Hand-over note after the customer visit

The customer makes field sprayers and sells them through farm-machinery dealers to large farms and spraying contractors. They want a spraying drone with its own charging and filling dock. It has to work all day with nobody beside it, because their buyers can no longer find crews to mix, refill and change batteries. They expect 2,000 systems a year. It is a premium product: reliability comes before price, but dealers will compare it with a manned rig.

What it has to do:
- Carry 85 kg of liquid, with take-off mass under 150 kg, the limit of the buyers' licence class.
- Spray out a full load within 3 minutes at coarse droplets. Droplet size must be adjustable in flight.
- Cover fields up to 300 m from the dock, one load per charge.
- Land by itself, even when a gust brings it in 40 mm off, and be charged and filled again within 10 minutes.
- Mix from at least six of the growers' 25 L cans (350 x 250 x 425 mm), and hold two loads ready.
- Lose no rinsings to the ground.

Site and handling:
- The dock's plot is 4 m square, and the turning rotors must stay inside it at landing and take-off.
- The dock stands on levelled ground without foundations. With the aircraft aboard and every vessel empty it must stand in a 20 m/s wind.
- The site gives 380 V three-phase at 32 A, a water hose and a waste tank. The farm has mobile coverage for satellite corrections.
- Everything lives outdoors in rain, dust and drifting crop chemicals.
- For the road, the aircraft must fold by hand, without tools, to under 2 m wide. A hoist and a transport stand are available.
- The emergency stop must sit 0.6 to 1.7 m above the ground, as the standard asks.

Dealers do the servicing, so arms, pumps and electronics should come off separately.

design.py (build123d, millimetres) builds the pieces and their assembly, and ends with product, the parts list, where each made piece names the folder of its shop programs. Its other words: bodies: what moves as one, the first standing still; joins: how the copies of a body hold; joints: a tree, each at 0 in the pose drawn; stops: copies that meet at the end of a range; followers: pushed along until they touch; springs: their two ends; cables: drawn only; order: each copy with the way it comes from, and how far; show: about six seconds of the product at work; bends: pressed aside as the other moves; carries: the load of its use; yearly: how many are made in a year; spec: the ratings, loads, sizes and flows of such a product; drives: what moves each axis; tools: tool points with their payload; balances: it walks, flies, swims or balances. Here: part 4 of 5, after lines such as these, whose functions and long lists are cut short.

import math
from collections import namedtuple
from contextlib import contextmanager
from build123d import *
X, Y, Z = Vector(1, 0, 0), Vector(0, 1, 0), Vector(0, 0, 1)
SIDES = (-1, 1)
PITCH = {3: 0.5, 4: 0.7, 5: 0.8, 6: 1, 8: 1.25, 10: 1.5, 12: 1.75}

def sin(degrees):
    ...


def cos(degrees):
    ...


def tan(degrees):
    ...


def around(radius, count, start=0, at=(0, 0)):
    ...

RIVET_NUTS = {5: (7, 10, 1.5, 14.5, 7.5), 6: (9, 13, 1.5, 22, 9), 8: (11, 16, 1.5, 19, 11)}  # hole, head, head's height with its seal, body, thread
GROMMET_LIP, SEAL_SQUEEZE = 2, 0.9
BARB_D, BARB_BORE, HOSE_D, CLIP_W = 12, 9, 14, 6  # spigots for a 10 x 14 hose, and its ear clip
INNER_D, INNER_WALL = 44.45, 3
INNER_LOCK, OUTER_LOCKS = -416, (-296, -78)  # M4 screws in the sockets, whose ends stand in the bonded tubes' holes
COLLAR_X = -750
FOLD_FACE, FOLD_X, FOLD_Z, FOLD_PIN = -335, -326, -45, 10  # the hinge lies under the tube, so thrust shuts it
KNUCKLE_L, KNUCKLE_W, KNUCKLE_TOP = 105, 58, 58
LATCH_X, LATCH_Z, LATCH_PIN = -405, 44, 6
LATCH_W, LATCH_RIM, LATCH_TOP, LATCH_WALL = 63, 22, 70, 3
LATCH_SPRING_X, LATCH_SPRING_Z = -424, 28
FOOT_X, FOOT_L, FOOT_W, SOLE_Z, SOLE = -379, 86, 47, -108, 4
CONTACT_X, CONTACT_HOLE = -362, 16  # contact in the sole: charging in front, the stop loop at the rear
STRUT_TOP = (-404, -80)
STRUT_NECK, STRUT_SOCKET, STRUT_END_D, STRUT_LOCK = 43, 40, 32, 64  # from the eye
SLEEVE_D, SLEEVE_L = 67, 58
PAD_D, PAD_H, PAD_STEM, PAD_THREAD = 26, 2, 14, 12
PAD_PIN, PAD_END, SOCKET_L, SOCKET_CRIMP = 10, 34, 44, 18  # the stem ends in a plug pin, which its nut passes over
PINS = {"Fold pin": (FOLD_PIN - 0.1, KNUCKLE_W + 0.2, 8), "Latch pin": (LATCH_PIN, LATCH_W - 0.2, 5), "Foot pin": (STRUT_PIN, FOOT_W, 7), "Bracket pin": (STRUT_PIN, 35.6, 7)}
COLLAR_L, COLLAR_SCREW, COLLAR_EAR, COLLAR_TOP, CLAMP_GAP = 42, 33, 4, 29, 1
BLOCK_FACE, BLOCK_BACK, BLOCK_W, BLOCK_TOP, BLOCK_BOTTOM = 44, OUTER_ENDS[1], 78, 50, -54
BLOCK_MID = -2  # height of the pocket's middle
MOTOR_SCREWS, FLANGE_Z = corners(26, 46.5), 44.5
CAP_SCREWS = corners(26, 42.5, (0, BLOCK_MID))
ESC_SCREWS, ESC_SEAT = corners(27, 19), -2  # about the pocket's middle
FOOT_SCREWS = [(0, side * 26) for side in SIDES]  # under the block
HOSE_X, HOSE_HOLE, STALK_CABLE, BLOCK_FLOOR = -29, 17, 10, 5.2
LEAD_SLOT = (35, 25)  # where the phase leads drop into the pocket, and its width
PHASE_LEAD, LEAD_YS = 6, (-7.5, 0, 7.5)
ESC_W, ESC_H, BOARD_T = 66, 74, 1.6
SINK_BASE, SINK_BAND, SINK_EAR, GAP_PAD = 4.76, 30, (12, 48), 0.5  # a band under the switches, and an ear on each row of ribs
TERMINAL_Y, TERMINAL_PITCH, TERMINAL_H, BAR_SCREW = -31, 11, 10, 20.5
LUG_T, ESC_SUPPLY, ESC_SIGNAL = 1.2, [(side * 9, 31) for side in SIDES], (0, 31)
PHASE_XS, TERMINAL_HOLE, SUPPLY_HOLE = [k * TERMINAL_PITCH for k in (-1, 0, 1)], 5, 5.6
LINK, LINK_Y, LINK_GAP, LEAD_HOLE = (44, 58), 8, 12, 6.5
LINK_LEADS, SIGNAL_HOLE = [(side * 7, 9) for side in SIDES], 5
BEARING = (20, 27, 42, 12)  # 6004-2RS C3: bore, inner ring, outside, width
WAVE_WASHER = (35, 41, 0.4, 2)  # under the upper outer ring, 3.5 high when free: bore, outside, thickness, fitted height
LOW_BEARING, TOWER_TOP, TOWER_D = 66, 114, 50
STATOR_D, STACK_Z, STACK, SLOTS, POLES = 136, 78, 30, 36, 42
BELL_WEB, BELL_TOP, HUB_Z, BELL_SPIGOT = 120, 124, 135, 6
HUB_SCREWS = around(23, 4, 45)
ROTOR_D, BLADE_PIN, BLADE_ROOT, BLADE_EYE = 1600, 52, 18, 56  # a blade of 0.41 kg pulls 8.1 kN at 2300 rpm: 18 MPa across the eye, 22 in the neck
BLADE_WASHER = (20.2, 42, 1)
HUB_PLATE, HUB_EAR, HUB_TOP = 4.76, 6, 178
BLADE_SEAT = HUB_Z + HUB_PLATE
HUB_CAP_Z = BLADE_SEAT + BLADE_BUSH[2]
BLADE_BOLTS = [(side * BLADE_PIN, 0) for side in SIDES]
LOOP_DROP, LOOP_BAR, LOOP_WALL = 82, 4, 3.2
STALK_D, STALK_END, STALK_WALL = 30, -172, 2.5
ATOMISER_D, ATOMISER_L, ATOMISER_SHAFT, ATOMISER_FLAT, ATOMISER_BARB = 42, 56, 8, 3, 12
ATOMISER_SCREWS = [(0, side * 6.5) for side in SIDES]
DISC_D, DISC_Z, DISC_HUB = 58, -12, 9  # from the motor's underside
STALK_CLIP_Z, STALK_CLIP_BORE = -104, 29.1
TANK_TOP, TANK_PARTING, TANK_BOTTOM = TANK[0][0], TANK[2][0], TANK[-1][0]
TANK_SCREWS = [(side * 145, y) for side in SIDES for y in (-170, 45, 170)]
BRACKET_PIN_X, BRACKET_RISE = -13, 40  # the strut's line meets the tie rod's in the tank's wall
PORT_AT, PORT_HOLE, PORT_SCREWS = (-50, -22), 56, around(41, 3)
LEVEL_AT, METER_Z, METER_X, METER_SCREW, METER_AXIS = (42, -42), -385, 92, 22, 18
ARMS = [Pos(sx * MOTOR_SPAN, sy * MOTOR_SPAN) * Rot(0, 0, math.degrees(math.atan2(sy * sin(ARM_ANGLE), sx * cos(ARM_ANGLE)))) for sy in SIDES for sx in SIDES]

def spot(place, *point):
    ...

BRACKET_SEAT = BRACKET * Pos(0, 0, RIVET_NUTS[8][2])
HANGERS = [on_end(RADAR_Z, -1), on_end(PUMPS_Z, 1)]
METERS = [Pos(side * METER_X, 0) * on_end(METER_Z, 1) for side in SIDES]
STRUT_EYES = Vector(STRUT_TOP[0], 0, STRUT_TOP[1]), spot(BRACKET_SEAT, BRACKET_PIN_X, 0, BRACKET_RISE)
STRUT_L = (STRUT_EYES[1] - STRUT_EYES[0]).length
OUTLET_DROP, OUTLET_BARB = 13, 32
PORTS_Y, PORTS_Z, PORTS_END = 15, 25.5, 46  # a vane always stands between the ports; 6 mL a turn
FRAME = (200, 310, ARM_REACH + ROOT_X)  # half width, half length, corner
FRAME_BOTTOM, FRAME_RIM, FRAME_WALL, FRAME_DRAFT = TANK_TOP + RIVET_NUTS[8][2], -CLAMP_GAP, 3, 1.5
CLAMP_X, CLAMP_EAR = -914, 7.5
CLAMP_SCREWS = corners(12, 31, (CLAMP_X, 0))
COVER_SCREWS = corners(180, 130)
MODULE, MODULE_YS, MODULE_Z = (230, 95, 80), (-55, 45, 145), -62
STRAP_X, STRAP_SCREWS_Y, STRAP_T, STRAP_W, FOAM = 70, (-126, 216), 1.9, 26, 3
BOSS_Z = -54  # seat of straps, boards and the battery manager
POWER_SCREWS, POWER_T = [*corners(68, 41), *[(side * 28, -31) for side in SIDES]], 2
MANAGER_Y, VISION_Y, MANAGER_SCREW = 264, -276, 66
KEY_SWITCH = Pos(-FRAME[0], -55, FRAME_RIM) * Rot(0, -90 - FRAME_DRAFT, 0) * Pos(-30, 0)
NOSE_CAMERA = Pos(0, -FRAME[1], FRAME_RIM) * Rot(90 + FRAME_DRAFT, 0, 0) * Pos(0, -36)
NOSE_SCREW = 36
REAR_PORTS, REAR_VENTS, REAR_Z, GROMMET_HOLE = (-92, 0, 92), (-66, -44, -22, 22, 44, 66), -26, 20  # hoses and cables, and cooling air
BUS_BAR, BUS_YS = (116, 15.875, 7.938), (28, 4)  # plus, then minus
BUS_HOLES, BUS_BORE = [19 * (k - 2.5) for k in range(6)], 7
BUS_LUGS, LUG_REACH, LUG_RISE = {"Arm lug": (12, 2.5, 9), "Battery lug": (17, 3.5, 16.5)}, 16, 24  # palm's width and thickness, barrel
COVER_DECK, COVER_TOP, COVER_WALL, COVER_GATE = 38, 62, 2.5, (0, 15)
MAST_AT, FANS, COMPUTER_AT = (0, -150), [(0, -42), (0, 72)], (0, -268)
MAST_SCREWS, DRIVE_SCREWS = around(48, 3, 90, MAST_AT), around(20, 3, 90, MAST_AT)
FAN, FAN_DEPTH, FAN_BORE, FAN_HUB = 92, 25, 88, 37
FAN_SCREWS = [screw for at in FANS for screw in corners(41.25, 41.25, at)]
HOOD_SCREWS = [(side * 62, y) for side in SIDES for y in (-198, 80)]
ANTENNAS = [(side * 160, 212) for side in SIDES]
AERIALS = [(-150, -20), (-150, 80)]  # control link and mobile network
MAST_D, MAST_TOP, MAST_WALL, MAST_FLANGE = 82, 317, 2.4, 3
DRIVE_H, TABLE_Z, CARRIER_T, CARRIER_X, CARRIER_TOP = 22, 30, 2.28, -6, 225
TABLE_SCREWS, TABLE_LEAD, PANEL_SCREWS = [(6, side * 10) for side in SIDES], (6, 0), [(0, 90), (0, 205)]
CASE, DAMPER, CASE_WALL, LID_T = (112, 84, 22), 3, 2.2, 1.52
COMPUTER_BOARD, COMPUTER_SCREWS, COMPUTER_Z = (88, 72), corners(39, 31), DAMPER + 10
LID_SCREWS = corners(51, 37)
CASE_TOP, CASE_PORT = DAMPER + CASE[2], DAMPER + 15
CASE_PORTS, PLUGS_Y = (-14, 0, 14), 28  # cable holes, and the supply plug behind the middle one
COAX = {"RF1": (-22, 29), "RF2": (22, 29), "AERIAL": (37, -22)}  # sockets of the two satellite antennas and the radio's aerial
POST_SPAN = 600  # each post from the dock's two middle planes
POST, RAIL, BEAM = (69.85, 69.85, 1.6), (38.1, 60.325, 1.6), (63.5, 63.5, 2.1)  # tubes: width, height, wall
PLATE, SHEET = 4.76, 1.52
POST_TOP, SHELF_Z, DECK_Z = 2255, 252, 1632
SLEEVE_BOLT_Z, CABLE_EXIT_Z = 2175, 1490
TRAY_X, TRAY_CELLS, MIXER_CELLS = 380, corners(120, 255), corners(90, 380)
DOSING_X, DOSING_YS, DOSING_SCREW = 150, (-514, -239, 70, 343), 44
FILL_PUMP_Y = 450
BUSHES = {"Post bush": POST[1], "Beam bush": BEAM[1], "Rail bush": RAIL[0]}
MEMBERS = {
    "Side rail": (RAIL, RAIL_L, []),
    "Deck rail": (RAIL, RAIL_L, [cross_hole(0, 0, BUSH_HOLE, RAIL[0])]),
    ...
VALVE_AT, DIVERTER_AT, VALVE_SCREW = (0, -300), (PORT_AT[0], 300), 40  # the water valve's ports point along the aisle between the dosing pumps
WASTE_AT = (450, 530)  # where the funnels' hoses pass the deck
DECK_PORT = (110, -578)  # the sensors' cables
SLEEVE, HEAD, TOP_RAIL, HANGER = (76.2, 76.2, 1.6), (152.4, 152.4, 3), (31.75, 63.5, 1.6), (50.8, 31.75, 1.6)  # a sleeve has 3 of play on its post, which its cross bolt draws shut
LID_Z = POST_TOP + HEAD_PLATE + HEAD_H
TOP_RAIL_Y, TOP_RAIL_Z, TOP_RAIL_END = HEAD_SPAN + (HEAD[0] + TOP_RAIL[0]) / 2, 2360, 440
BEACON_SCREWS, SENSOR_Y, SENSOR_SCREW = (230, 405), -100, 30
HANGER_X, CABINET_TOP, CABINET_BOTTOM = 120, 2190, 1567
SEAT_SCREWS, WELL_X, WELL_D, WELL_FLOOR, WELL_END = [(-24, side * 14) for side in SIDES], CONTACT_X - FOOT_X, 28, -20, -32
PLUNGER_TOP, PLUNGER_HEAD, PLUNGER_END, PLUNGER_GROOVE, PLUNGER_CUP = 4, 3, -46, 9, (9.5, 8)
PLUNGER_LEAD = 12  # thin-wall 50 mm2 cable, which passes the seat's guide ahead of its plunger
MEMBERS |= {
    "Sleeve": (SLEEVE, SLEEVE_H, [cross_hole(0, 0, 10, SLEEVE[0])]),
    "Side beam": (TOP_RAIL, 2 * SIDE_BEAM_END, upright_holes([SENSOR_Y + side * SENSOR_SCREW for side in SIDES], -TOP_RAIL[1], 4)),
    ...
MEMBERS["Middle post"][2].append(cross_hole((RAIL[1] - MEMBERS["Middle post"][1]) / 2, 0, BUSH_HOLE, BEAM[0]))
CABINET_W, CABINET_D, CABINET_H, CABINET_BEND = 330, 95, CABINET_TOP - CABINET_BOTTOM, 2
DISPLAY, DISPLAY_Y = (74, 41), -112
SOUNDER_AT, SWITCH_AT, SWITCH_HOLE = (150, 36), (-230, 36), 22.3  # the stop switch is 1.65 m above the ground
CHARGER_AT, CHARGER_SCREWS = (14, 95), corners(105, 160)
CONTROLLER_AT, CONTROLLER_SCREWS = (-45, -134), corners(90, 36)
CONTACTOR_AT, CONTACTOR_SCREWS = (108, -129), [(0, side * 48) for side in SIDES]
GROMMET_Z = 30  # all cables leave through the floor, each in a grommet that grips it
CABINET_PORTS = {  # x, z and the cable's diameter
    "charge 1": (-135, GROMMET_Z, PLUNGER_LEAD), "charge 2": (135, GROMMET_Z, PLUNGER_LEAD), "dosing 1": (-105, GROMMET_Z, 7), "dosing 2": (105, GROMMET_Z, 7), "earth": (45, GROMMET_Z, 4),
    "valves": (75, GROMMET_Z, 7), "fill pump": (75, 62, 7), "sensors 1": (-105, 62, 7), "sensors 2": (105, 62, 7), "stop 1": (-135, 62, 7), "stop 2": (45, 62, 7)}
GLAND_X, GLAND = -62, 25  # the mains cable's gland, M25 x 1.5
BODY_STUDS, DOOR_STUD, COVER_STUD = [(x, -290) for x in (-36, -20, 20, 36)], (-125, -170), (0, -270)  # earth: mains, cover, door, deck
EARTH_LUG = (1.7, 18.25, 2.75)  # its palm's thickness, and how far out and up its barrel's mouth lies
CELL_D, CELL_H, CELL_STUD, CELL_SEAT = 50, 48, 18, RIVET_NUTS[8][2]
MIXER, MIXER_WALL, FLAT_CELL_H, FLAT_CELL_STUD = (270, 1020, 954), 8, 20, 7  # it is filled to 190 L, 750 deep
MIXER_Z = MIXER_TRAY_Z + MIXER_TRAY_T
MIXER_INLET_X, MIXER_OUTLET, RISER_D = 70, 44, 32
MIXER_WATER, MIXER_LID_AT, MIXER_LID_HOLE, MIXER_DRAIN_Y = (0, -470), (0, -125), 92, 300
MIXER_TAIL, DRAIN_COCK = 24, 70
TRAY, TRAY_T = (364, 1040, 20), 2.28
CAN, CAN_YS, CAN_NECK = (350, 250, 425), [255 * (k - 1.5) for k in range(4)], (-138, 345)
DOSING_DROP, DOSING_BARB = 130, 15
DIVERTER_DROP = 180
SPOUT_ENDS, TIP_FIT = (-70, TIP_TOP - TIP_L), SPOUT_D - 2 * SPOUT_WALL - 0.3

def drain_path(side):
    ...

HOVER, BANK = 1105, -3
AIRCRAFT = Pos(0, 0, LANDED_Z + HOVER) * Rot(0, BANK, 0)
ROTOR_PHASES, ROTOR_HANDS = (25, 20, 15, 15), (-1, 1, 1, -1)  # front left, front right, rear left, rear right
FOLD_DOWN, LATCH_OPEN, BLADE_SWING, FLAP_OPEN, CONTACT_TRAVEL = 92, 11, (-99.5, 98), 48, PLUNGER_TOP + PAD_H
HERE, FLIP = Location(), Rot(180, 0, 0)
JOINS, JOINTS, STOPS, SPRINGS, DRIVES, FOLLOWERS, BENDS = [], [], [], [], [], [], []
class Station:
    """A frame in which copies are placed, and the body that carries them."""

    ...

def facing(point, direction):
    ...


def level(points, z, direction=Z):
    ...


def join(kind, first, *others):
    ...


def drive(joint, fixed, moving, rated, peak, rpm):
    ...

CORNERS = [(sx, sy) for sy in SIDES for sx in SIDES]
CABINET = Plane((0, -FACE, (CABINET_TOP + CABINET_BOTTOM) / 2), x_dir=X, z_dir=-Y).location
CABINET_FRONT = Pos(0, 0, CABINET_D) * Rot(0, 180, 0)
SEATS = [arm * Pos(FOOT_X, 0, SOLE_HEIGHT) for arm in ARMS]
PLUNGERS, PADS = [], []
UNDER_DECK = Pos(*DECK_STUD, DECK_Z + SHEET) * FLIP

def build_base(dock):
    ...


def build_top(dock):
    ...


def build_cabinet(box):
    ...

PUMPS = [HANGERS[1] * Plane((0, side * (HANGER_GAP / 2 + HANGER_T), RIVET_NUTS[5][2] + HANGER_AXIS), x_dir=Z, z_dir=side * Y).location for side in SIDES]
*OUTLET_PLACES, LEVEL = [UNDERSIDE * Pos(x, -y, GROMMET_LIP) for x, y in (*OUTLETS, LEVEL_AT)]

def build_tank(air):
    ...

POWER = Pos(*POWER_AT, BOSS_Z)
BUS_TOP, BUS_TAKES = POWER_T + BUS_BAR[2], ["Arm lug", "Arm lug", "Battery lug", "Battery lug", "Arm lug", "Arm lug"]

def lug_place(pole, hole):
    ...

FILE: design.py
def build_frame(air):
    frame = air.put("Centre frame")
    air.screw("Screw M8x25", *level(TANK_SCREWS, FRAME_BOTTOM + 6.5))
    join("snap", frame, air.put("Frame grommet", *[facing((x, FRAME[1] + (REAR_Z - FRAME_RIM) * tan(FRAME_DRAFT), REAR_Z), Y) for x in REAR_PORTS], travel=10))
    nose = air.at(NOSE_CAMERA)
    nose.put("Nose camera")
    nose.screw("Screw M4x10", *level([(side * NOSE_SCREW, 0) for side in SIDES], -FRAME_WALL, -Z))
    power = air.at(POWER)
    with power.group("power board", Z, 60):
        join("solder", power.put("Power board"), power.put("Bus bar", *[Pos(0, y, POWER_T) for y in BUS_YS]))
    power.screw("Screw M4x10", *level(POWER_SCREWS, POWER_T))
    for piece, (_, thickness, _) in BUS_LUGS.items():  # the plus bar's fourth hole is spare: the charging lead goes to the battery manager
        lugs = [lug_place(pole, hole) for pole in (0, 1) for hole, lug in enumerate(BUS_TAKES) if lug == piece and (pole, hole) != (0, 3)]
        power.put(piece, *lugs)
        power.screw("Screw M6x10", *[lug * Pos(0, 0, thickness) for lug in lugs])
    key = air.at(KEY_SWITCH)
    key.put("Key switch")
    key.put("Switch nut", Pos(0, 0, -FRAME_WALL) * FLIP)
    air.put("Battery module", *[Pos(0, y, MODULE_Z) for y in MODULE_YS], travel=70)
    for side in SIDES:
        strap = air.at(Pos(side * STRAP_X, 0))
        with strap.group(f"strap {side + 2}", Z, 80):
            join("glue", strap.put("Battery strap"), strap.put("Strap pad", way=-Z, travel=80))
        strap.screw("Screw M4x10", *level([(0, y) for y in STRAP_SCREWS_Y], BOSS_Z + STRAP_T))
    air.put("Battery manager", Pos(0, MANAGER_Y, BOSS_Z), travel=60)
    air.put("Vision module", Pos(0, VISION_Y, BOSS_Z), travel=60)
    air.screw("Screw M4x10", *level([(side * MANAGER_SCREW, y) for side in SIDES for y in (MANAGER_Y, VISION_Y)], BOSS_Z + 3))
    return frame


def lock_screws(arm, length, x, radius):
    arm.screw(f"Button screw M4x{length}", *[facing((x, side * radius, 0), side * Y) for side in SIDES])


def build_inner_arm(arm, k, frame):
    with arm.group(f"inner arm {k}", Z, 40):
        tube_ = arm.put("Inner tube")
        knuckle = arm.put("Inner knuckle", way=X, travel=70)
        join("glue", knuckle, tube_)
        lock_screws(arm, 10, INNER_LOCK, KNUCKLE_W / 2 + (FOLD_Z + 3.8) * tan(1))
        join("snap", knuckle, arm.put("Knuckle grommet", Pos(CONTACT_X, 0, -(INNER_D + 7) / 2) * FLIP, travel=90))
    join("clamp", tube_, frame, arm.put("Root cap"))
    arm.screw("Screw M6x20", *level(CLAMP_SCREWS, CLAMP_GAP + CLAMP_EAR))
    top, bottom = STRUT_EYES
    strut = arm.at(Plane(top, x_dir=bottom - top, z_dir=(bottom - top).cross(Y)).location)
    with strut.group(f"strut {k}", Z, 70):
        name = strut.put("Strut")
        for place in (HERE, Pos(STRUT_L, 0) * Rot(0, 0, 180)):
            end = strut.at(place).put("Strut end", way=-X, travel=STRUT_SOCKET + 2)
            join("glue", name, end)
            join("press", end, strut.at(place).put("Spring pin", facing((STRUT_LOCK, 0, 0), Y), travel=35))
    arm.at(BRACKET_SEAT).pin("Bracket pin", BRACKET_PIN_X, BRACKET_RISE, Z)
    with arm.group(f"foot {k}", -Z, 70):
        foot = arm.put("Foot")
        PADS.append(arm.put("Contact pad", Pos(CONTACT_X, 0, SOLE_Z), way=-Z))
        arm.put("Thin nut M12x1", Pos(CONTACT_X, 0, SOLE_Z + SOLE), travel=70)
        join("press", PADS[-1], arm.put("Contact socket", Pos(CONTACT_X, 0, SOLE_Z + PAD_STEM), travel=55))
    arm.pin("Foot pin", *STRUT_TOP, Z)
    if k <= 2:
        collar = arm.at(Pos(COLLAR_X, 0))
        halves = collar.put("Camera collar", HERE, FLIP)
        join("clamp", tube_, halves)
        bolts = [(0, side * COLLAR_SCREW) for side in SIDES]
        collar.screw("Screw M4x16", *level(bolts, CLAMP_GAP + COLLAR_EAR))
        collar.put("Lock nut M4", *level(bolts, -CLAMP_GAP - COLLAR_EAR, -Z))
        join("glue", halves[0], collar.put("Dome camera", Pos(0, 0, COLLAR_TOP) * Rot(0, 0, -ARMS[k - 1].orientation.Z)))
    return knuckle, foot


def build_motor(arm, rotor, k):
    with arm.group(f"motor {k}"):
        base = arm.put("Motor base")
        join("press", base, arm.put("Lead grommet", travel=70))
        join("press", base, arm.put("Bearing outer ring", Pos(0, 0, LOW_BEARING), way=-Z))
        inner = [rotor.put("Bearing inner ring", Pos(0, 0, LOW_BEARING), unit=True)]
        rotor.put("Bearing spacer", Pos(0, 0, LOW_BEARING + BEARING[3]))
        upper = Pos(0, 0, TOWER_TOP - BEARING[3])
        arm.put("Wave washer", upper * Pos(0, 0, -WAVE_WASHER[3]))
        arm.put("Bearing outer ring", upper)
        inner.append(rotor.put("Bearing inner ring", upper, unit=True))
        stator = arm.put("Stator", travel=50)
        arm.put("Windings", unit=True)
        join("glue", base, stator)
        with rotor.group(f"bell {k}", Z, 60):
            bell, ring, shaft = rotor.put("Motor bell"), rotor.put("Magnet ring", way=-Z), rotor.put("Motor shaft", travel=75)
        join("glue", bell, ring)
        join("press", shaft, bell, inner)
        rotor.put("Large washer M8", Pos(0, 0, LOW_BEARING) * FLIP)
        rotor.screw("Screw M8x20", Pos(0, 0, LOW_BEARING - 2) * FLIP)
    arm.screw("Screw M6x16", *level(MOTOR_SCREWS, FLANGE_Z, -Z))
    drive(rotor.body, stator, ring, 22, 40, 2300)


ESC = Plane((ESC_SEAT + SINK_BASE + GAP_PAD, 0, BLOCK_MID), x_dir=Y, z_dir=X).location
LINK_PLACE = Pos(0, LINK_Y, -LINK_GAP - BOARD_T)


def build_controller(arm, k):
    board = arm.at(ESC)
    terminal = board.at(Pos(0, TERMINAL_Y, BOARD_T))
    with board.group(f"controller {k}", Z, 70):
        name = board.put("Motor controller")
        join("solder", name, terminal.put("Phase terminal"))
        join("glue", board.put("Gap pad", Pos(0, 0, -GAP_PAD), way=-Z), name, board.put("Heat sink", Pos(0, 0, -GAP_PAD), way=-Z))
        posts = board.put("Link post", *level(ESC_SUPPLY, 0), way=-Z)
        join("solder", name, posts)
        join("solder", board.put("Link board", LINK_PLACE, way=-Z), posts)
    board.screw("Screw M3x14", *level(ESC_SCREWS, BOARD_T))
    terminal.put("Ring lug", *[Pos(x, 0, TERMINAL_H) for x in PHASE_XS])
    terminal.screw("Button screw M4x8", *[Pos(x, 0, TERMINAL_H + LUG_T) for x in PHASE_XS])
    terminal.put("Insulating bar", Pos(0, 0, TERMINAL_H))
    terminal.screw("Screw M3x8", *[Pos(side * BAR_SCREW, 0, TERMINAL_H + 2.5) for side in SIDES])
    arm.put("Cap gasket", way=X)
    arm.put("Red cap", way=X)
    arm.screw("Screw M4x10", *[facing((BLOCK_FACE + 3, y, z), X) for y, z in CAP_SCREWS])


UNDER_BLOCK = level(FOOT_SCREWS, BLOCK_BOTTOM - LOOP_BAR, -Z)


def build_atomiser(arm, k):
    motor, disc_z = arm.at(Pos(0, 0, STALK_END)), DISC_Z - ATOMISER_L
    with arm.group(f"atomiser {k}", -Z):
        join("clamp", arm.put("Atomiser stalk"), arm.put("Stalk clip", Pos(0, 0, STALK_CLIP_Z), way=-Z, travel=75))
        rotor = motor.joint(f"atomiser {k}", "hinge", (0, 0, 0), -Z)
        drive(rotor.body, motor.put("Atomiser motor", way=-Z), rotor.put("Atomiser shaft", unit=True), 0.3, 0.5, 16000)  # 21 L/min up to 10000 rpm, 12 L/min at 16000
        motor.put("Screw M3x8", *level(ATOMISER_SCREWS, 3.5), travel=125)
    arm.put("Screw M5x12", *UNDER_BLOCK, travel=200)
    motor.put("Hose clip", Pos(HOSE_X, 0, ATOMISER_BARB - 11) * Rot(0, 0, 180), travel=16)
    rotor.put("Atomiser disc", Pos(0, 0, disc_z), way=-Z)
    rotor.put("Large washer M4", Pos(0, 0, disc_z) * FLIP)
    rotor.screw("Button screw M4x8", Pos(0, 0, disc_z - 1) * FLIP)


def rotor_turn(k):
    return Rot(0, 0, ROTOR_PHASES[k - 1] - ARMS[k - 1].orientation.Z)


def build_outer_arm(inner, k, knuckle, foot):
    arm = inner.joint(f"fold {k}", "hinge", (FOLD_X, 0, FOLD_Z), Y, range=[0, FOLD_DOWN], after={f"latch {k}": LATCH_OPEN})
    fold = JOINTS[-1]
    rotor = arm.at(rotor_turn(k)).joint(f"rotor {k}", "hinge", (0, 0, HUB_Z), Z * ROTOR_HANDS[k - 1])
    with arm.group(f"outer arm {k}", X):
        tube_, outer, block = arm.put("Outer tube"), arm.put("Outer knuckle", way=-X, travel=SLEEVE_L + 2), arm.put("Motor block", way=X, travel=SLEEVE_L + 2)
        join("glue", tube_, outer, block)
        for x, root in zip(OUTER_LOCKS, (FOLD_X, BLOCK_BACK)):
            lock_screws(arm, 8, x, SLEEVE_D / 2 - (abs(x - root) - 3.8) * tan(0.75))
        build_motor(arm, rotor, k)
        build_controller(arm, k)
        if k <= 2:
            join("press", block, arm.put("Block plug", Pos(HOSE_X, 0, BLOCK_BOTTOM), way=-Z, travel=10))
            arm.put("Guard loop", way=-Z)
            arm.screw("Screw M5x12", *UNDER_BLOCK)
        else:
            join("snap", block, arm.put("Block grommet", Pos(HOSE_X, 0, BLOCK_BOTTOM) * FLIP, travel=10), arm.put("Stalk grommet", Pos(0, 0, BLOCK_BOTTOM) * FLIP, travel=10))
            build_atomiser(arm, k - 2)
    inner.pin("Fold pin", FOLD_X, FOLD_Z)
    spring = inner.put("Latch spring", Pos(LATCH_SPRING_X, 0, LATCH_SPRING_Z))
    lever = inner.joint(f"latch {k}", "hinge", (LATCH_X, 0, LATCH_Z), -Y, range=[0, LATCH_OPEN])
    latch = lever.put("Latch", travel=50)
    inner.pin("Latch pin", LATCH_X, LATCH_Z, Z)
    fold["holds_by"] = [latch, outer]
    SPRINGS.append({"copy": spring, "from": [inner.body, inner.spot(LATCH_SPRING_X, 0, LATCH_SPRING_Z)], "to": [lever.body, inner.spot(LATCH_SPRING_X, 0, LATCH_TOP - LATCH_WALL)]})
    STOPS.extend([{"joint": arm.body, "at": 0, "between": [outer, knuckle]}, {"joint": arm.body, "at": FOLD_DOWN, "between": [outer, foot]}])
    STOPS.extend({"joint": lever.body, "at": at, "between": [latch, knuckle]} for at in (0, LATCH_OPEN))
    return rotor


MAST, COMPUTER = Pos(*MAST_AT, COVER_TOP), Pos(*COMPUTER_AT, COVER_TOP)


def build_covers(air):
    with air.group("top cover", Z, 60):
        cover = air.put("Top cover")
        air.put("Antenna", *level(ANTENNAS, COVER_DECK))
        air.put("Radio aerial", *level(AERIALS, COVER_DECK))
        air.put("Thin nut M12x1", *level([*ANTENNAS, *AERIALS], COVER_DECK - COVER_WALL, -Z))
        mast = air.at(MAST)
        table = mast.joint("radar", "hinge", (0, 0, 0), Z)
        drive("radar", mast.put("Radar drive"), table.put("Radar table", unit=True), 0.1, 0.3, 900)
        air.screw("Screw M3x8", *level(DRIVE_SCREWS, COVER_TOP - COVER_WALL, -Z))
        table.put("Radar carrier")
        table.screw("Screw M3x8", *level(TABLE_SCREWS, TABLE_Z + CARRIER_T))
        table.put("Radar panel", way=X)
        table.screw("Screw M3x8", *[facing((CARRIER_X - CARRIER_T, y, z), -X) for y, z in PANEL_SCREWS])
        air.put("Radome", travel=250)
        air.screw("Tapping screw 4.2x13", *level(MAST_SCREWS, COVER_TOP + MAST_FLANGE))
        for k, at in enumerate(FANS, 1):
            fan = air.at(Pos(*at, COVER_TOP))
            drive(f"fan {k}", fan.put("Fan frame"), fan.joint(f"fan {k}", "hinge", (0, 0, 0), Z).put("Fan rotor", unit=True), 0.01, 0.02, 7000)
        air.screw("Tapping screw 4.2x38", *level(FAN_SCREWS, COVER_TOP + FAN_DEPTH))
        computer = air.at(COMPUTER)
        damper = computer.put("Damping pad")
        with computer.group("computer case"):
            case = computer.put("Computer case")
            join("snap", case, computer.put("Case grommet", *[facing((x, CASE[1] / 2, CASE_PORT), Y) for x in CASE_PORTS], travel=8))
        join("glue", damper, cover, case)
        computer.put("Flight computer", Pos(0, 0, COMPUTER_Z))
        computer.screw("Screw M3x6", *level(COMPUTER_SCREWS, COMPUTER_Z + BOARD_T))
        computer.put("Computer lid")
        computer.screw("Button screw M3x8", *level(LID_SCREWS, CASE_TOP + LID_T))
    air.screw("Screw M4x10", *level(COVER_SCREWS, FRAME_RIM + 3))
    air.put("Hood", travel=260)
    air.screw("Tapping screw 4.2x13", *level(HOOD_SCREWS, COVER_TOP + 3))


def build_rotor(hub, k):
    with hub.group(f"propeller {k}"):
        hub.put("Hub plate")
        blades, swing = [], sorted(ROTOR_HANDS[k - 1] * end for end in BLADE_SWING)
        for n, turn in enumerate((0, 180)):
            eye = hub.at(Rot(0, 0, turn) * Pos(BLADE_PIN, 0, BLADE_SEAT))
            eye.put("Blade bush")
            eye.put("Blade washer")
            blade = eye.joint(f"blade {2 * k + n - 1}", "hinge", (0, 0, 0), Z, range=swing)
            name = blade.put("Anticlockwise blade" if ROTOR_HANDS[k - 1] > 0 else "Clockwise blade", Pos(0, 0, BLADE_WASHER[2] + BLADE_ROOT / 2))
            JOINTS[-1]["holds_by"] = [eye.put("Blade spring", Pos(0, 0, BLADE_WASHER[2] + BLADE_ROOT)), name]
            blades.append((blade.body, name))
        cap = hub.put("Hub cap")
        hub.screw("Screw M8x45", *level(BLADE_BOLTS, HUB_CAP_Z + HUB_EAR))
        hub.put("Lock nut M8", *level(BLADE_BOLTS, HUB_Z, -Z))
        STOPS.extend({"joint": joint, "at": end, "between": [name, cap]} for joint, name in blades for end in swing)
    hub.put("Screw M6x20", *level(HUB_SCREWS, BLADE_SEAT + 5), travel=50)


DOCK, AIR = Station(HERE, "dock"), Station(AIRCRAFT, "aircraft")
JOINTS.append({"name": "flight", "type": "turn-slide", "on": "dock", "moves": "aircraft", "at": AIR.spot(0, 0, 0), "axis": [0, 0, 1], "about": [0, 1, 0],
               "range": {"slide": [-HOVER, 600], "turn": [-12, 12]}, "after": {"flight.turn": -BANK}, "comes_out": True, "holds_by": "load"})
build_base(DOCK)
build_top(DOCK)
build_cabinet(DOCK.at(CABINET))
with DOCK.group("aircraft", Z, 100):
    build_tank(AIR)
    CENTRE_FRAME = build_frame(AIR)
    KNUCKLES = [build_inner_arm(AIR.at(arm), k + 1, CENTRE_FRAME) for k, arm in enumerate(ARMS)]
    HUBS = [build_outer_arm(AIR.at(arm), k + 1, *KNUCKLES[k]) for k, arm in enumerate(ARMS)]
    build_covers(AIR)
    for number, hub_ in enumerate(HUBS, 1):
        build_rotor(hub_, number)
FOLLOWERS += [{"joint": f"contact {k + 1}", "between": [PLUNGERS[k], PADS[k]], "toward": 1} for k in range(len(PADS))]


# ---------------------------------------------------------------- Cables and hoses

CABLES = []
POLES_ = ("red rubber", "black rubber")
DARK, LEAD, HOSE, EARTH = "black rubber", "grey rubber", "black rubber hose", "green rubber"
HOSE_Z = -10
# The power board's sockets: three kinds, none of which takes another's plug.
CAN_SOCKETS = dict(zip(("rotor 1", "rotor 3", "manager", "rotor 4", "rotor 2"), [(x, -41) for x in (-58, -50.5, -43, 50.5, 58)]))
LOW_SOCKETS = dict(zip(("tank", "imaging radar", "computer", "vision", "mast", "fans", "nose camera"), [(12 * (k - 2.5), -41.5) for k in range(7)]))
SPRAY_SOCKETS = {f"{unit} {k}": (side * 67, y) for k, side in enumerate(SIDES, 1) for unit, y in (("atomiser", -10), ("pump", -26.5))}
SOCKETS = CAN_SOCKETS | LOW_SOCKETS | SPRAY_SOCKETS


def cable(d, finish, *legs):
    """Each leg is a station, and the points that the cable passes in it."""
    stops = [(station.body, Vector(station.spot(*point))) for station, *points in legs for point in points]
    ways = [(stops[min(k + 1, len(stops) - 1)][1] - stops[max(k - 1, 0)][1]).normalized() for k in range(len(stops))]
    CABLES.append({"d": d, "finish": finish, "through": [[body, [round(v, 2) for v in point], [round(v, 4) for v in heading]] for (body, point), heading in zip(stops, ways)]})


def from_bar(pole, hole):
    return AIR.at(POWER * lug_place(pole, hole)), *[(0, LUG_REACH, LUG_RISE + rise) for rise in (-12, 10)]


def from_socket(name):
    return AIR.at(POWER), *[(*SOCKETS[name], POWER_T + rise) for rise in (0, 24)]


def from_vision(x):
    return AIR, (x, VISION_Y, BOSS_Z + 30), (x, VISION_Y, BOSS_Z + 46)


def from_manager(x, y=MANAGER_Y + 16):
    return AIR, (x, y, BOSS_Z + 30), (x, y, BOSS_Z + 44)


def from_computer(port, coax=None):
    x, top = CASE_PORTS[port], COMPUTER_Z + BOARD_T + 1
    start = [(*COAX[coax], top), ((COAX[coax][0] + x) / 2, 34, CASE_PORT)] if coax else [(x, PLUGS_Y, top)]
    return AIR.at(COMPUTER), *start, (x, CASE[1] / 2, CASE_PORT), (x, 52, 10), (x, 53, -2), (x, 53, -18)


def over_battery(x, z=33):
    return AIR, (x, -135, z - 6), (x, -95, z), (x, 130, z), (x, 170, z)


COIL_R, COIL_ENDS = 18.5, (-292, -96)  # two loose turns in the outer tube give the 90 mm that folding takes


def through_arm(k, y, z):
    inner, start = AIR.at(ARMS[k]), math.degrees(math.atan2(z, y))
    entry = (-990, y, z + (16 if k >= 2 else 0))
    coil = [(COIL_ENDS[0] + (COIL_ENDS[1] - COIL_ENDS[0]) * n / 12, COIL_R * cos(start + 60 * n), COIL_R * sin(start + 60 * n)) for n in range(13)]
    hose = [(-250, 0, 0), (-140, 0, 0), (-85, 0, -4)]  # it lies straight, and slides out of a bow in the centre frame
    outer = hose if z == HOSE_Z else [*coil, (-68, y, z)]
    return (inner, entry, (-948, y, z), (-900, y, z), (-440, y, z), (-390, y, z)), (inner.at(body=f"fold {k + 1}"), (-322, y, z), *outer)


def wire_arm(k):
    inner, side = AIR.at(ARMS[k]), CORNERS[k][0]
    outer = inner.at(body=f"fold {k + 1}")
    board, hole = outer.at(ESC), (0, 5, 1, 4)[k]
    link = board.at(LINK_PLACE)
    for pole, (x, y) in enumerate(LINK_LEADS):  # the controller comes with these leads, which end in lugs and a plug at the power board
        run = [over_battery(side * (30 + 10 * pole))] if k >= 2 else []
        cable(8.5, POLES_[pole], from_bar(pole, hole), *run, *through_arm(k, x * 0.9, 8), (link, (x, y - 3, -34), (x, y, -14), (x, y, 0)))
    run = [over_battery(side * 48)] if k >= 2 else []
    cable(3.5, LEAD, from_socket(f"rotor {k + 1}"), *run, *through_arm(k, 0, 15.5), (board, (0, 21, -46), (*ESC_SIGNAL, -24), (*ESC_SIGNAL, -12), (*ESC_SIGNAL, 0)))
    for x, y in zip(PHASE_XS, LEAD_YS):
        lug = (x, TERMINAL_Y + 26, BOARD_T + TERMINAL_H + 4)
        cable(PHASE_LEAD, DARK, (outer, (50, y, STACK_Z - 6), (41, y, 67), *[(LEAD_SLOT[0] + 1, y, z) for z in (58, 53, 48, 42)]), (board, (x, lug[1] + 16, lug[2] + 4), (x, lug[1] + 2, lug[2]), (x, lug[1] - 8, lug[2])))
    to_foot = (-392, 0, -6), (CONTACT_X - 6, 0, -11), (CONTACT_X, 0, -22), (CONTACT_X, 0, -32), (CONTACT_X, 0, SOLE_Z + PAD_STEM + SOCKET_L - SOCKET_CRIMP + 0.5)
    if k < 2:
        switched = AIR, (-42, 250, BOSS_Z + 30), (-48, 240, 4), (-62, 205, 34), (-66, 165, 36), (-66, -95, 33), (-62, -150, 16)  # from the manager's charge switch
        cable(13, POLES_[k], from_bar(k, 3) if k else switched, (inner, (-990, 0, -6), (-948, 0, -9), (-900, 0, -9), (-440, 0, -9), *to_foot))
        cable(3, LEAD, from_vision(side * 40), (inner, (-990, 11, 0), (-948, 11, -1), (-900, 11, -1), (COLLAR_X - 40, 8, 2), (COLLAR_X - 4, 0, 10), (COLLAR_X, 0, 19), (COLLAR_X, 0, COLLAR_TOP - 5)))
        return
    cable(3, LEAD, from_manager(side * 48), (inner, (-985, 11, 6), (-948, 12, -3), (-900, 12, -3), (-440, 12, -3), (-392, 12, -4), (CONTACT_X - 6, 10, -13), (CONTACT_X, 2, -22), *to_foot[-2:]))  # stop loop
    pump = AIR.at(PUMPS[1] if spot(PUMPS[1], 0, 0, 0).X * side > 0 else PUMPS[0])
    suction, delivery = sorted((-PORTS_Y, PORTS_Y), key=lambda y: pump.spot(0, y, 0)[2])
    outlet = AIR.at(OUTLET_PLACES[side > 0])
    cable(HOSE_D, HOSE, (outlet, (0, 16 - OUTLET_BARB, OUTLET_DROP), (0, -OUTLET_BARB, OUTLET_DROP), (0, -OUTLET_BARB - 16, OUTLET_DROP + 2)), (AIR, (side * 62, 150, TANK_BOTTOM - 48)),
          (pump, (PORTS_END + 34, suction * 2.2, PORTS_Z), *[(PORTS_END + x, suction, PORTS_Z) for x in (8, 0, -16)]))
    x = side * REAR_PORTS[-1]
    meter = AIR.at(METERS[side > 0] * Pos(0, 0, RIVET_NUTS[5][2])), *[(run, 0, METER_AXIS) for run in (50, 30, 0, -30, -45)]
    climb = (AIR, (x, 340, -325), (x, 361, -212), (x, 353, -140), (x, 346, -64), (x, 324, REAR_Z - 3), (x, 305, REAR_Z), (side * 76, 270, -8), (side * 60, 235, 10), (side * 68, 207, 12))
    cable(HOSE_D, HOSE, (pump, *[(PORTS_END + x, delivery, PORTS_Z) for x in (-16, 0, 8)], (PORTS_END + 30, delivery * 2.8, PORTS_Z)), (AIR, (x, 256, -478)), meter, climb, *through_arm(k, 0, HOSE_Z),
          (outer, (-48, 0, -11), (HOSE_X - 2, 0, -30), (HOSE_X, 0, -52), (HOSE_X, 0, -80), *[(HOSE_X, 0, STALK_END + ATOMISER_BARB + z) for z in (20, 0, -16)]))
    cable(5, LEAD, from_socket(f"atomiser {k - 1}"), over_battery(side * 21)[:4], (AIR, (side * 24, 160, 34), (side * 52, 186, 34), (side * 84, 198, 28)), *through_arm(k, -11, -4), (outer, (-42, -11, -12), (-28, -11, -34), (-12, -6, -42), (-1, 0, -49), (0, 0, -66), (0, 0, -120), (0, 0, STALK_END)))
    cable(3, LEAD, from_computer(2 * (side > 0), f"RF{k - 1}"), over_battery(side * 54, 42)[:4], (AIR, (side * 56, 160, 42), (side * 76, 182, 40), (side * 100, 190, 26), (side * 140, 205, 10), (side * 157, 211, 14), (*ANTENNAS[side > 0], COVER_DECK - 12)))

def wire_body():
    socket = MODULE[0] / 2 + 12, MODULE_Z + MODULE[2] - 22
    ends = [[((socket[0], y + k * 12, socket[1]), (socket[0] + 22, y + k * 18, socket[1])) for k in SIDES] for y in MODULE_YS]
    for one, other in zip(ends, ends[1:]):
        cable(15, DARK, (AIR, *one[1], (socket[0] + 34, (one[1][0][1] + other[0][0][1]) / 2, socket[1]), *other[0][::-1]))
    cable(15, POLES_[1], from_bar(1, 2), (AIR, (12, -196, 18), (80, -160, 16), (140, -120, 2), *ends[0][0][::-1]))
    cable(15, POLES_[0], (AIR, *ends[-1][1], (140, 178, 18), (100, 182, 28), (40, 205, 26), (24, 245, 0), (24, 250, BOSS_Z + 30)))
    cable(15, POLES_[0], from_bar(0, 2), over_battery(BUS_HOLES[2]), (AIR, (-10, 215, 24), (-10, 245, -2), (-10, 250, BOSS_Z + 30)))
    for module in ends:  # cell voltages and thermistors
        cable(4, LEAD, (AIR, (socket[0] - 6, module[0][0][1] + 12, socket[1] + 11), (120, module[0][0][1] + 20, 26), (94, module[0][0][1] + 40, 30), (80, 195, 32), (66, 226, 30), (44, 250, 4), (42, 264, BOSS_Z + 30)))
    cable(4, LEAD, from_socket("manager"), over_battery(-2, 42), (AIR, (-20, 235, 24), (-38, 260, 0), (-42, 264, BOSS_Z + 30)))
    cable(4, LEAD, from_manager(-50, MANAGER_Y - 2), (AIR, (-78, 222, 30), (-100, 170, 28), (-128, 110, 8), (-134, 0, -18)), (AIR.at(KEY_SWITCH), (0, 0, -52), (0, 0, -34)))
    cable(6, LEAD, from_computer(1), (AIR.at(POWER), *from_socket("computer")[:0:-1]))
    cable(5, LEAD, from_socket("vision"), (AIR, (8, VISION_Y + 22, BOSS_Z + 46), *from_vision(8)[:0:-1]))
    cable(3.5, LEAD, (AIR.at(NOSE_CAMERA), (0, 0, 0), (0, 0, -8), (0, 0, -14)))  # into the vision module behind it
    cable(2.5, LEAD, from_socket("nose camera"), (AIR, (38, -254, -16), (32, VISION_Y, -14), (31, -293, -17), (28, -300, -27), (21, -301, -35)), (AIR.at(NOSE_CAMERA), (11, 0, -8), (7, 0, -7), (4, 0, -4), (3, 0, 0)))  # its supply
    for (x, y), start in zip(AERIALS, (from_computer(0, "AERIAL"), from_vision(-24))):
        cable(3, LEAD, start, (AIR, (-84, -170, 20), (-128, -120, 14), (x + 10, y - 40, 4), (x, y - 6, 10), (x, y, COVER_DECK - 12)))
    cable(4, LEAD, from_socket("mast"), (AIR.at(MAST), (4, -20, -50), (0, 0, -18), (0, 0, 1)))
    cable(3, LEAD, (AIR.at(MAST, "radar"), (*TABLE_LEAD, TABLE_Z), (*TABLE_LEAD, TABLE_Z + 12), (2, 0, 55), (1, 0, 65)))
    cable(3, LEAD, from_socket("fans"), over_battery(14, 42)[:3], (AIR, (4, FANS[0][1] - 20, 46), (0, FANS[0][1], 54), (*FANS[0], COVER_TOP)))
    cable(3, LEAD, (AIR, (*FANS[0], COVER_TOP), (0, FANS[0][1] + 8, 52), (4, 15, 50), (0, FANS[1][1] - 8, 52), (*FANS[1], COVER_TOP)))

    def down_the_back(k):
        """Five cables share the middle grommet."""
        x, z = around(4.6, 5, 90, (0, REAR_Z))[k]
        return over_battery(3 + 5 * k, 32), (AIR, (x, 230, 22), (x, 278, z + 18), (x, 298, z + 1), (x, 310, z), (x, 332, z - 14), (2 * x, 341, -100), (2 * x, 351, -165), (2 * x, 355, -214), (2 * x, 326, -338))

    for k, side in enumerate(SIDES, 1):
        motor = AIR.at(PUMPS[0] if spot(PUMPS[0], 0, 0, 0).X * side > 0 else PUMPS[1])
        up = max(SIDES, key=lambda y: motor.spot(0, y, 0)[2])
        cable(5, DARK, from_socket(f"pump {k}"), *down_the_back(3 * k - 2), (AIR, (side * 8, 232, -440)), (motor, (0, up * 40, -44), (0, up * 23, -44)))
    under = [(0, 232, -440), (0, 235, -520), (0, 170, -585), (-8, 70, -596), (14, -30, -594), (10, -95, -592)]
    cable(5, DARK, from_socket("imaging radar"), *down_the_back(0), (AIR, *under), (AIR.at(HANGERS[0]), (52, 0, 50), (32, 0, 50)))
    cable(4, DARK, from_vision(24), *down_the_back(2), (AIR, *[(x - 5, y, z - 2) for x, y, z in under[:-1]], (10, -84, -590), (-40, -108, -576)), (AIR.at(HANGERS[0]), (50, -76, 36), (26, -76, 40), (8, -76, 45)))
    meters = [AIR.at(place) for place in METERS]  # the flow meters and the level sensor hang on one chain
    inward = [(0, side * 14, 30) for side in SIDES]
    cable(4, DARK, from_socket("tank"), *down_the_back(3), (meters[0], inward[0]))
    cable(4, DARK, (meters[0], inward[0]), (meters[1], inward[1]))
    cable(4, DARK, (meters[1], inward[1]), (AIR, *[(x + 6, y, z - 2) for x, y, z in under[:-2]], (24, -20, -598)), (AIR.at(LEVEL), (0, 0, 26), (0, 0, 14)))


def from_lug(sheet, stud):
    return sheet, *[(stud[0], stud[1] + EARTH_LUG[1] + run, SHEET + EARTH_LUG[2]) for run in (-8, 3)]


WASTE_TEE = (-170, 560, 1330)  # the funnels and the mixer's drain go to the farm's waste tank


def wire_dock():
    box, under = DOCK.at(CABINET), DECK_Z - RAIL[1]
    controller = CONTROLLER_AT[1] - 48

    def out_of(port, *start):
        """From a unit in the cabinet down through its grommet."""
        x, z, _ = CABINET_PORTS[port]
        return box, *start, (x, -270, z), *[(x, -CABINET_H / 2 - drop, z) for drop in (-10, 0, 8, 18)]

    for pole, side in enumerate(SIDES):
        post, x = side * POST_SPAN, side * DOSING_X

        def up_the_post(k):
            y, well = CORNERS[k][1] * POST_SPAN, DOCK.at(SEATS[k] * Pos(WELL_X, 0), f"contact {k + 1}")
            return (DOCK, (side * 535, y, CABLE_EXIT_Z + 8), (side * 567, y, CABLE_EXIT_Z), (post - side * 6, y, CABLE_EXIT_Z + 20), (post, y, 1550), (post, y, 1640), (post - side * 14, y, 1760),
                    (post - side * 14, y, 2100), (post - side * 14, y + CORNERS[k][1] * 4, 2235)), (well, (0, 0, PLUNGER_END - 14), (0, 0, PLUNGER_END + 5))

        start, lane, end = ((-100, -104, -112), (130, 151, 140))[pole]  # over the controller, and beside the contactor
        cable(PLUNGER_LEAD, DARK, out_of(f"charge {pole + 1}", (start, CHARGER_AT[1] - 150, 60), (lane, -84, 60), (lane, -170, 60), (end, -225, 60)), (DOCK, (side * 190, -612, under - 22), (side * 280, -585, under - 8), (side * 470, -590, under - 12)), *up_the_post(pole))
        cable(7, DARK, out_of(f"stop {pole + 1}", (-124, SWITCH_AT[0], SWITCH_AT[1] + 4 * side), (-112 + 60 * pole, -246, 44 + 26 * pole)),
              (DOCK, (side * 200, -600, under - 34), (side * 290, -560, under + 20), (side * 480, -520, under + 30), *[(side * 560, y, under + 30) for y in (-400, -250, 0, 250, 400)], (side * 505, 560, under - 30)), *up_the_post(pole + 2))
        plugs = [((x, y - 38, under - 30), (x, y + 38, under - 30)) for y in DOSING_YS]
        cable(7, DARK, out_of(f"dosing {pole + 1}", (-90 + 110 * pole, controller, 20)), (DOCK, (x * 0.85, -610, under - 42), (x, -580, under - 30), plugs[0][0]))
        for one, other in zip(plugs, plugs[1:]):
            cable(7, DARK, (DOCK, one[1], (x, (one[1][1] + other[0][1]) / 2, under - 16), other[0]))
        for y, can_y in zip(DOSING_YS, CAN_YS):
            barb, cap, top = under - DOSING_DROP, side * (TRAY_X + CAN_NECK[0]), SHELF_Z + CELL_SEAT + CELL_H + TRAY_T + CAN_NECK[1] + 44
            outer, inner, inlet = x + side * DOSING_BARB, x - side * DOSING_BARB, max(y, -470)
            cable(13, HOSE, (DOCK, (cap, can_y, top), (cap, can_y, top + 50), (cap - side * 22, can_y - 20, top + 120), (outer + side * 6, y + 10, top + 240), (outer, y, top + 380), (outer, y, barb - 60), (outer, y, barb)))
            cable(12, HOSE, (DOCK, (inner, y, barb), (inner - side * 4, y, barb - 30), (side * (MIXER_INLET_X + 6), inlet, barb - 85), (side * MIXER_INLET_X, inlet, MIXER_Z + MIXER[2] + 12), (side * MIXER_INLET_X, inlet, MIXER_Z + MIXER[2] - 12)))
        *_, knee, end = drain_path(side)
        onward, drop = (end - knee).normalized(), (side * WASTE_AT[0], WASTE_AT[1])
        cable(31, HOSE, (DOCK, end, end + onward * 25, (side * (WASTE_AT[0] + 16), WASTE_AT[1] + 4, 1730), (*drop, DECK_Z + 20), (*drop, DECK_Z - 40), (side * 400, 530, 1510), *[(200, 575, 1490), (-80, 590, 1470)] * pole, (-170, 565, 1420), WASTE_TEE))

    bottom = -CABINET_H / 2
    gland = box, (CONTACTOR_AT[0] - 10, CONTACTOR_AT[1] - 40, 50), (70, -228, 56), (-20, -240, 52), (GLAND_X, -280, GROMMET_Z + 2), *[(GLAND_X, bottom - drop, GROMMET_Z) for drop in (0, 32)]
    cable(14, DARK, gland, (DOCK, (-130, -610, under - 76), (-300, -560, under - 30), (-500, -530, under - 70), (-585, -548, 1330), (-600, -552, 1000), (-600, -552, 420), (-668, -555, 260), (-720, -640, 60), (-640, -950, 7), (-590, -1250, 7), (-620, -2100, 7)))
    front, deck = box.at(CABINET_FRONT), DOCK.at(UNDER_DECK)
    mains, *studs = [from_lug(box, stud) for stud in BODY_STUDS]
    cable(3.5, EARTH, mains, (box, (-30, -248, 14), (10, -232, 36), (70, -216, 40), (CONTACTOR_AT[0] - 22, CONTACTOR_AT[1] - 40, 36)))
    for stud, point in zip(studs, (COVER_STUD, DOOR_STUD)):  # long enough to lay cover and door aside
        cable(3.5, EARTH, stud, (box, (stud[1][0], -228, 20), (-point[0] * 0.6, -215, 72)), (front, (point[0], point[1] + 48, 14), *from_lug(front, point)[:0:-1]))
    cable(3.5, EARTH, studs[2], out_of("earth", (41, -252, 20)), (DOCK, (20, -625, under - 24), (-40, -620, under - 20), (-56, -582, under - 4), (-66, -582, under + 26)), (deck, *from_lug(deck, (0, 0))[:0:-1]))
    cable(10, LEAD, (box, (CONTACTOR_AT[0], CONTACTOR_AT[1] + 40, 40), (CONTACTOR_AT[0], CHARGER_AT[1] - 150, 40)))
    cable(7, LEAD, (box, (CONTROLLER_AT[0], CONTROLLER_AT[1] + 48, 25), (CONTROLLER_AT[0], CHARGER_AT[1] - 150, 25)))
    cable(4, LEAD, (box, (CONTROLLER_AT[0] + 82, CONTROLLER_AT[1], 25), (CONTACTOR_AT[0] - 32, CONTACTOR_AT[1], 25)))
    cable(4, LEAD, (box, (0, DISPLAY_Y, CABINET_D - 14), (0, DISPLAY_Y - 6, 60), (0, DISPLAY_Y - 8, 40 + SHEET)))
    cable(4, LEAD, (box, (-124, *SWITCH_AT), (-96, -218, 42), (40, -206, 50), (CONTACTOR_AT[0] - 26, CONTACTOR_AT[1] - 40, 60)))
    cable(4, LEAD, (box, (-140, *SOUNDER_AT), (-128, 110, 30), (-126, -50, 30), (-116, CONTROLLER_AT[1] + 48, 25)))

    front = TOP_RAIL_Z - TOP_RAIL[1] / 2 - 8
    for side, end in ((-1, (-BEACON_SCREWS[0] + 41, -TOP_RAIL_Y, front - 6)), (1, (BEACON_SCREWS[0] + 10, -TOP_RAIL_Y, front - 6))):
        x = side * DECK_PORT[0]  # through the deck, up the cabinet's back, and behind its hanger
        cable(7, DARK, out_of(f"sensors {(side + 3) // 2}", (-110 if side < 0 else 30, controller, 30)),
              (DOCK, (side * 110, -660, under - 46), (side * 108, -610, under - 36), (x, -582, under + 4), (x, DECK_PORT[1], DECK_Z - 20), (x, DECK_PORT[1], DECK_Z + 20), (side * 146, -628, DECK_Z + 130), (side * 146, -630, CABINET_TOP - 20), (side * 140, -634, CABINET_TOP + 20),
              (side * HANGER_X, -660, front - 90), (side * HANGER_X, -660, front - 20), (side * 150, -658, front + 2), end))
    sensor = LID_Z - 4
    cable(6, DARK, (DOCK, (-BEACON_SCREWS[0] + 24, 17 - TOP_RAIL_Y, front - 6), (-300, -655, front + 2), (-490, -650, front - 8), (-503, -520, sensor - 10), (-590, -470, sensor), (-POST_SPAN, -300, sensor), (-POST_SPAN, SENSOR_Y - 14, sensor - 20)))
    cable(6, DARK, (DOCK, (-POST_SPAN, SENSOR_Y + 14, sensor - 20), (-POST_SPAN, 100, sensor), (-590, 470, sensor), (-503, 520, sensor - 10), (-480, 650, front - 4), (-300, 656, front + 4), (-60, 625, front), (60, 625, front), (170, 665, front), (BEACON_SCREWS[0] + 10, TOP_RAIL_Y, front - 6)))

    valve, top = DECK_Z - 92, MIXER_Z + MIXER[2]
    cable(7, DARK, out_of("valves", (0, controller, 20)), (DOCK, (40, -610, under - 38), (10, -560, under - 4), (0, -440, under + 20), (0, VALVE_AT[1] - 50, under + 20)))
    cable(22, HOSE, (DOCK, (0, VALVE_AT[1] - 84, valve), (0, VALVE_AT[1] - 100, valve), (0, VALVE_AT[1] - 150, valve - 21), (*MIXER_WATER, valve - 70), (*MIXER_WATER, top + 30), (*MIXER_WATER, top - 12)))
    cable(22, HOSE, (DOCK, (0, VALVE_AT[1] + 84, valve), (0, VALVE_AT[1] + 110, valve), (30, -120, valve + 20), (60, -20, under + 10), (60, 430, under + 10), (60, 545, 1420), (60, 545, 1200), (60, 545, 420), (30, 560, 240), (60, 640, 90), (200, 780, 20)))
    cable(36, "#e6dccb rubber", (DOCK, (200, 780, 20), (420, 800, 18), (700, 770, 18), (1300, 680, 18), (1900, 250, 18), (2500, 90, 18)))
    cable(31, "#e6dccb rubber", (DOCK, WASTE_TEE, (-170, 560, 1200), (-170, 560, 420), (-170, 562, 200), (-140, 640, 60), (-60, 740, 16), (200, 835, 16), (420, 850, 16), (700, 820, 16), (1300, 730, 16), (1930, 290, 16), (2500, 135, 16)))
    cock = MIXER_Z - GROMMET_LIP - DRAIN_COCK
    cable(38, HOSE, (DOCK, *[(0, MIXER_DRAIN_Y, cock - drop) for drop in (2, 24)], (-30, MIXER_DRAIN_Y + 10, 200), (-120, 400, 180), (-165, 520, 178), (-162, 585, 150)))
    cable(38, HOSE, (DOCK, (0, FILL_PUMP_Y, SHELF_Z + 6), (0, FILL_PUMP_Y, MIXER_Z - 10)))  # bellows
    riser = SHELF_Z - 32
    (x, y), z = DIVERTER_AT, DECK_Z - DIVERTER_DROP
    cable(38, HOSE, (DOCK, (0, FILL_PUMP_Y + 50, riser), (0, FILL_PUMP_Y + 74, riser), (-8, 562, riser + 16), (-20, 572, 320), (-20, 548, 480), (-20, 548, 1200), (-20, 544, 1330), (-30, 510, z - 34), (x, y + 120, z), (x, y + 45, z)))
    cable(38, HOSE, (DOCK, (x, y - 45, z), (x, 100, z), (x, PORT_AT[1] + 34, z + 34), *[(*PORT_AT, DECK_Z + SHEET + SPOUT_ENDS[0] + rise) for rise in (0, 25)]))
    cable(31, HOSE, (DOCK, (x, y, z - 40), (x, y, z - 70), (x, y - 20, top + 25), (x, y - 20, top - 12)))
    cable(5, DARK, (DOCK, (38, y - 60, under - 4), (16, y - 20, under - 4), (x + VALVE_SCREW + 10, y, under - 4)))
    low = SHELF_Z + 18
    cable(7, DARK, out_of("fill pump", (10, controller, 20)), (DOCK, (80, -600, under - 30), (72, -545, under + 14), (68, -480, under + 14), (38, -400, under - 4), (38, 400, under - 4), (22, 530, 1430), (22, 530, 1200), (22, 530, 400), (34, 520, 240), (40, 490, 210), (36, FILL_PUMP_Y + 25, 210)))
    for side in SIDES:
        cells = [(side * (TRAY_X + x), y, low) for x, y in (TRAY_CELLS[1], TRAY_CELLS[3], TRAY_CELLS[2], TRAY_CELLS[0])]
        cable(5, DARK, (DOCK, (side * 36, FILL_PUMP_Y - 25, 210), (side * 100, 380, 180), (side * 200, 300, 200), (side * 222, 262, low - 6), (cells[0][0] - side * CELL_D / 2, *cells[0][1:])))
        for one, other in zip(cells, cells[1:]):
            gap = (Vector(other) - Vector(one)).normalized() * CELL_D / 2
            cable(5, DARK, (DOCK, Vector(one) + gap, Vector(other) - gap))
        x, y, z = side * MIXER_CELLS[-1][0], MIXER_CELLS[-1][1], SHELF_Z + BEAM[1] + FLAT_CELL_H / 2
        cable(5, DARK, (DOCK, (side * 20, FILL_PUMP_Y - 39, 215), (side * 30, y, 260), (side * 42, y, z - 4), (x - side * CELL_D / 2, y, z)))
        cable(5, DARK, (DOCK, (x, y - CELL_D / 2, z), (x, CELL_D / 2 - y, z)))


for arm_number in range(4):
    wire_arm(arm_number)
wire_body()
wire_dock()


# ---------------------------------------------------------------- Materials, finishes and bought parts

STEEL, DC01, STAINLESS, DIE_CAST = "mild steel S235", "steel DC01", "stainless steel 304", "aluminium A380"
WHITE, BLACK, BLACK_PLASTIC, RED, CREAM, BRIGHT = "#ece6df paint", "#1b1b22 paint", "#1d1d24 plastic", "#d4152d plastic", "#e9dcc3 plastic", "stainless steel"
MADE = [
    (STEEL, WHITE, [*MEMBERS, *BUSHES, "Front post", "Rear post", "Post foot", "Corner angle", "Corner angle mirrored", "Top rail", "Rail stub", "Gusset", "Head floor", "Head lid", "Hanger foot", "Can tray", "Rail gusset", "Mixer tray", "Tray pad", "Corner bar", "Seam bar"]),
    (STEEL, BLACK, ["Left funnel arm", "Right funnel arm", "Arm plate"]),
    (DC01, WHITE, ["Beam cap", "Deck", "Cabinet body", "Cabinet door"]),
    (DC01, BLACK, ["Terminal cover"]),
    (STAINLESS, BRIGHT, [*PINS, "Spout", "Spout flange", "Spout tip", "Wear plate", "Latch spring", "Contact spring"]),
    ("stainless steel 303", BRIGHT, ["Blade bush", "Bearing spacer"]),
    ("stainless steel 420", BRIGHT, ["Motor shaft"]),
    ("copper", "copper", ["Bus bar"]),
    ("brass C360", "silver", ["Contact pad", "Contact plunger"]),
    (DIE_CAST, BLACK, ["Centre frame", "Root cap", "Inner knuckle", "Outer knuckle", "Strut end", "Left strut bracket", "Right strut bracket", "Motor block", "Motor base", "Motor bell", "Hub cap", "Computer case"]),
    ("aluminium 6061-T6", BLACK, ["Inner tube", "Outer tube", "Strut", "Hub plate"]),
    ("aluminium 1050-H14", "aluminium", ["Heat sink"]),
    ("aluminium 5052-H32", BLACK, ["Tank bracket", "Computer lid"]),
    ("aluminium 5052-H32", "aluminium", ["Battery strap", "Radar carrier"]),
    ("PA6-GF30", BLACK_PLASTIC, ["Latch", "Foot", "Camera collar", "Guard loop", "Atomiser stalk"]),
    ("PA6-GF30", "#ece6df plastic", ["Landing seat"]),
    ("PP-GF30", BLACK_PLASTIC, ["Fill port", "Pump body", "Pump cover", "Impeller hub"]),
    ("TPE", "black rubber", ["Fill flap"]),
    ("acetal (POM)", BLACK_PLASTIC, ["Atomiser disc"]),
    ("ASA", BLACK_PLASTIC, ["Top cover", "Radome", "Funnel"]),
    ("ASA", RED, ["Hood", "Red cap"]),
    ("PC V0", BLACK_PLASTIC, ["Insulating bar"]),
    ("PA6-GF30", "#23262e plastic", ["Clockwise blade", "Anticlockwise blade"]),
    ("HDPE", CREAM, ["Tank"]),
    ("HDPE", "#ece6df plastic", ["Mixer"]),
    ("rubber FKM", "black rubber", ["Impeller", "Pump gasket"]),
    ("foam", "black foam", ["Port gasket"]),
    ("rubber EPDM", "black rubber", ["Cap gasket"]),
    ("silicone", "grey rubber", ["Gap pad"]),
    ("foam", "black foam", ["Strap pad", "Damping pad", "Cabinet seal"]),
    ("FR4", "green", ["Motor controller", "Link board", "Power board", "Flight computer"]),
]
STANDARDS = {"Screw": "ISO4762", "Button screw": "ISO7380", "Tapping screw": "TAPPING", "Lock nut": "ISO10511", "Thin nut": "ISO4035", "E-clip": "DIN6799", "Stud": "STUD", "Tie rod": "ROD"}


def threads(d, depth, mouths, direction, male=False, pitch=None):
    return [{"male": male, "d": d, "pitch": pitch or PITCH[d], "from": list(mouth), "to": list(Vector(mouth) + direction * depth)} for mouth in mouths]


def bought(name, grams, material="PA6", finish=BLACK_PLASTIC, tapped=()):
    return {"bought": name, "grams": grams, "material": material, "finish": finish, **({"threads": tapped} if tapped else {})}


GROMMETS = {  # bore, hole, wall, flange
    "Grommet": (15, GROMMET_HOLE, SHEET, 3),
    "Frame grommet": (15, GROMMET_HOLE, FRAME_WALL, 3),
    "Knuckle grommet": (13, CONTACT_HOLE, 6.5, 2),
    "Block grommet": (HOSE_D, HOSE_HOLE, BLOCK_FLOOR, 2),
    "Stalk grommet": (6, STALK_CABLE, BLOCK_FLOOR, 1.5),
    "Case grommet": (7, 10, 2.5, 1.5),
    **{f"Cable seal {size}": (size, GROMMET_HOLE, SHEET, 3) for size in (4, 7, PLUNGER_LEAD)},
}
ALUMINIUM, RUBBER, PALE = "aluminium 6061-T6", "black rubber", "#ece6df plastic"
ROTOR_MOTOR = "frameless outrunner motor 136 x 30, 36 slots, 42 poles, 75 V, 45 rpm/V, 22 Nm"
PUMP_MOTOR = "sealed brushless motor with driver, 46 x 55, 75 V 200 W, 3600 rpm"
ATOMISER_MOTOR = "sealed brushless atomiser motor with driver and drip-stop valve, liquid-cooled, 75 V 500 W, 16000 rpm"
RADAR_MOTOR, FAN_UNIT = "gimbal motor 56 x 22 with driver, encoder and slip ring, 24 V 10 W", "axial fan with brushless motor, 92 x 92 x 25, IP68, 24 V 10 W, 130 m3/h"
BOUGHT = {
    "Stator": bought(ROTOR_MOTOR, 1250, "electrical steel M270-35A", "dark grey paint"),
    "Windings": bought(ROTOR_MOTOR, 620, "copper", "copper"),
    "Magnet ring": bought(ROTOR_MOTOR, 610, STEEL, BLACK),
    "Bearing outer ring": {"bought": "BEARING 6004"},
    "Bearing inner ring": {"bought": "BEARING 6004"},
    "Wave washer": bought("wave spring washer for a 42 mm bearing, 35 x 41 x 0.4, 3.5 high, 100 N at 2", 1.1, "spring steel", "blackened steel"),
    "Link post": bought("solder post 8 x 12, tinned copper, 200 A", 6.7, "copper", "tin"),
    "Arm lug": bought("angled tubular cable lug 16 mm2, M6, with boot", 13, "copper", "tin"),
    "Battery lug": bought("angled tubular cable lug 50 to 70 mm2, M6, narrow palm, with boot", 34, "copper", "tin"),
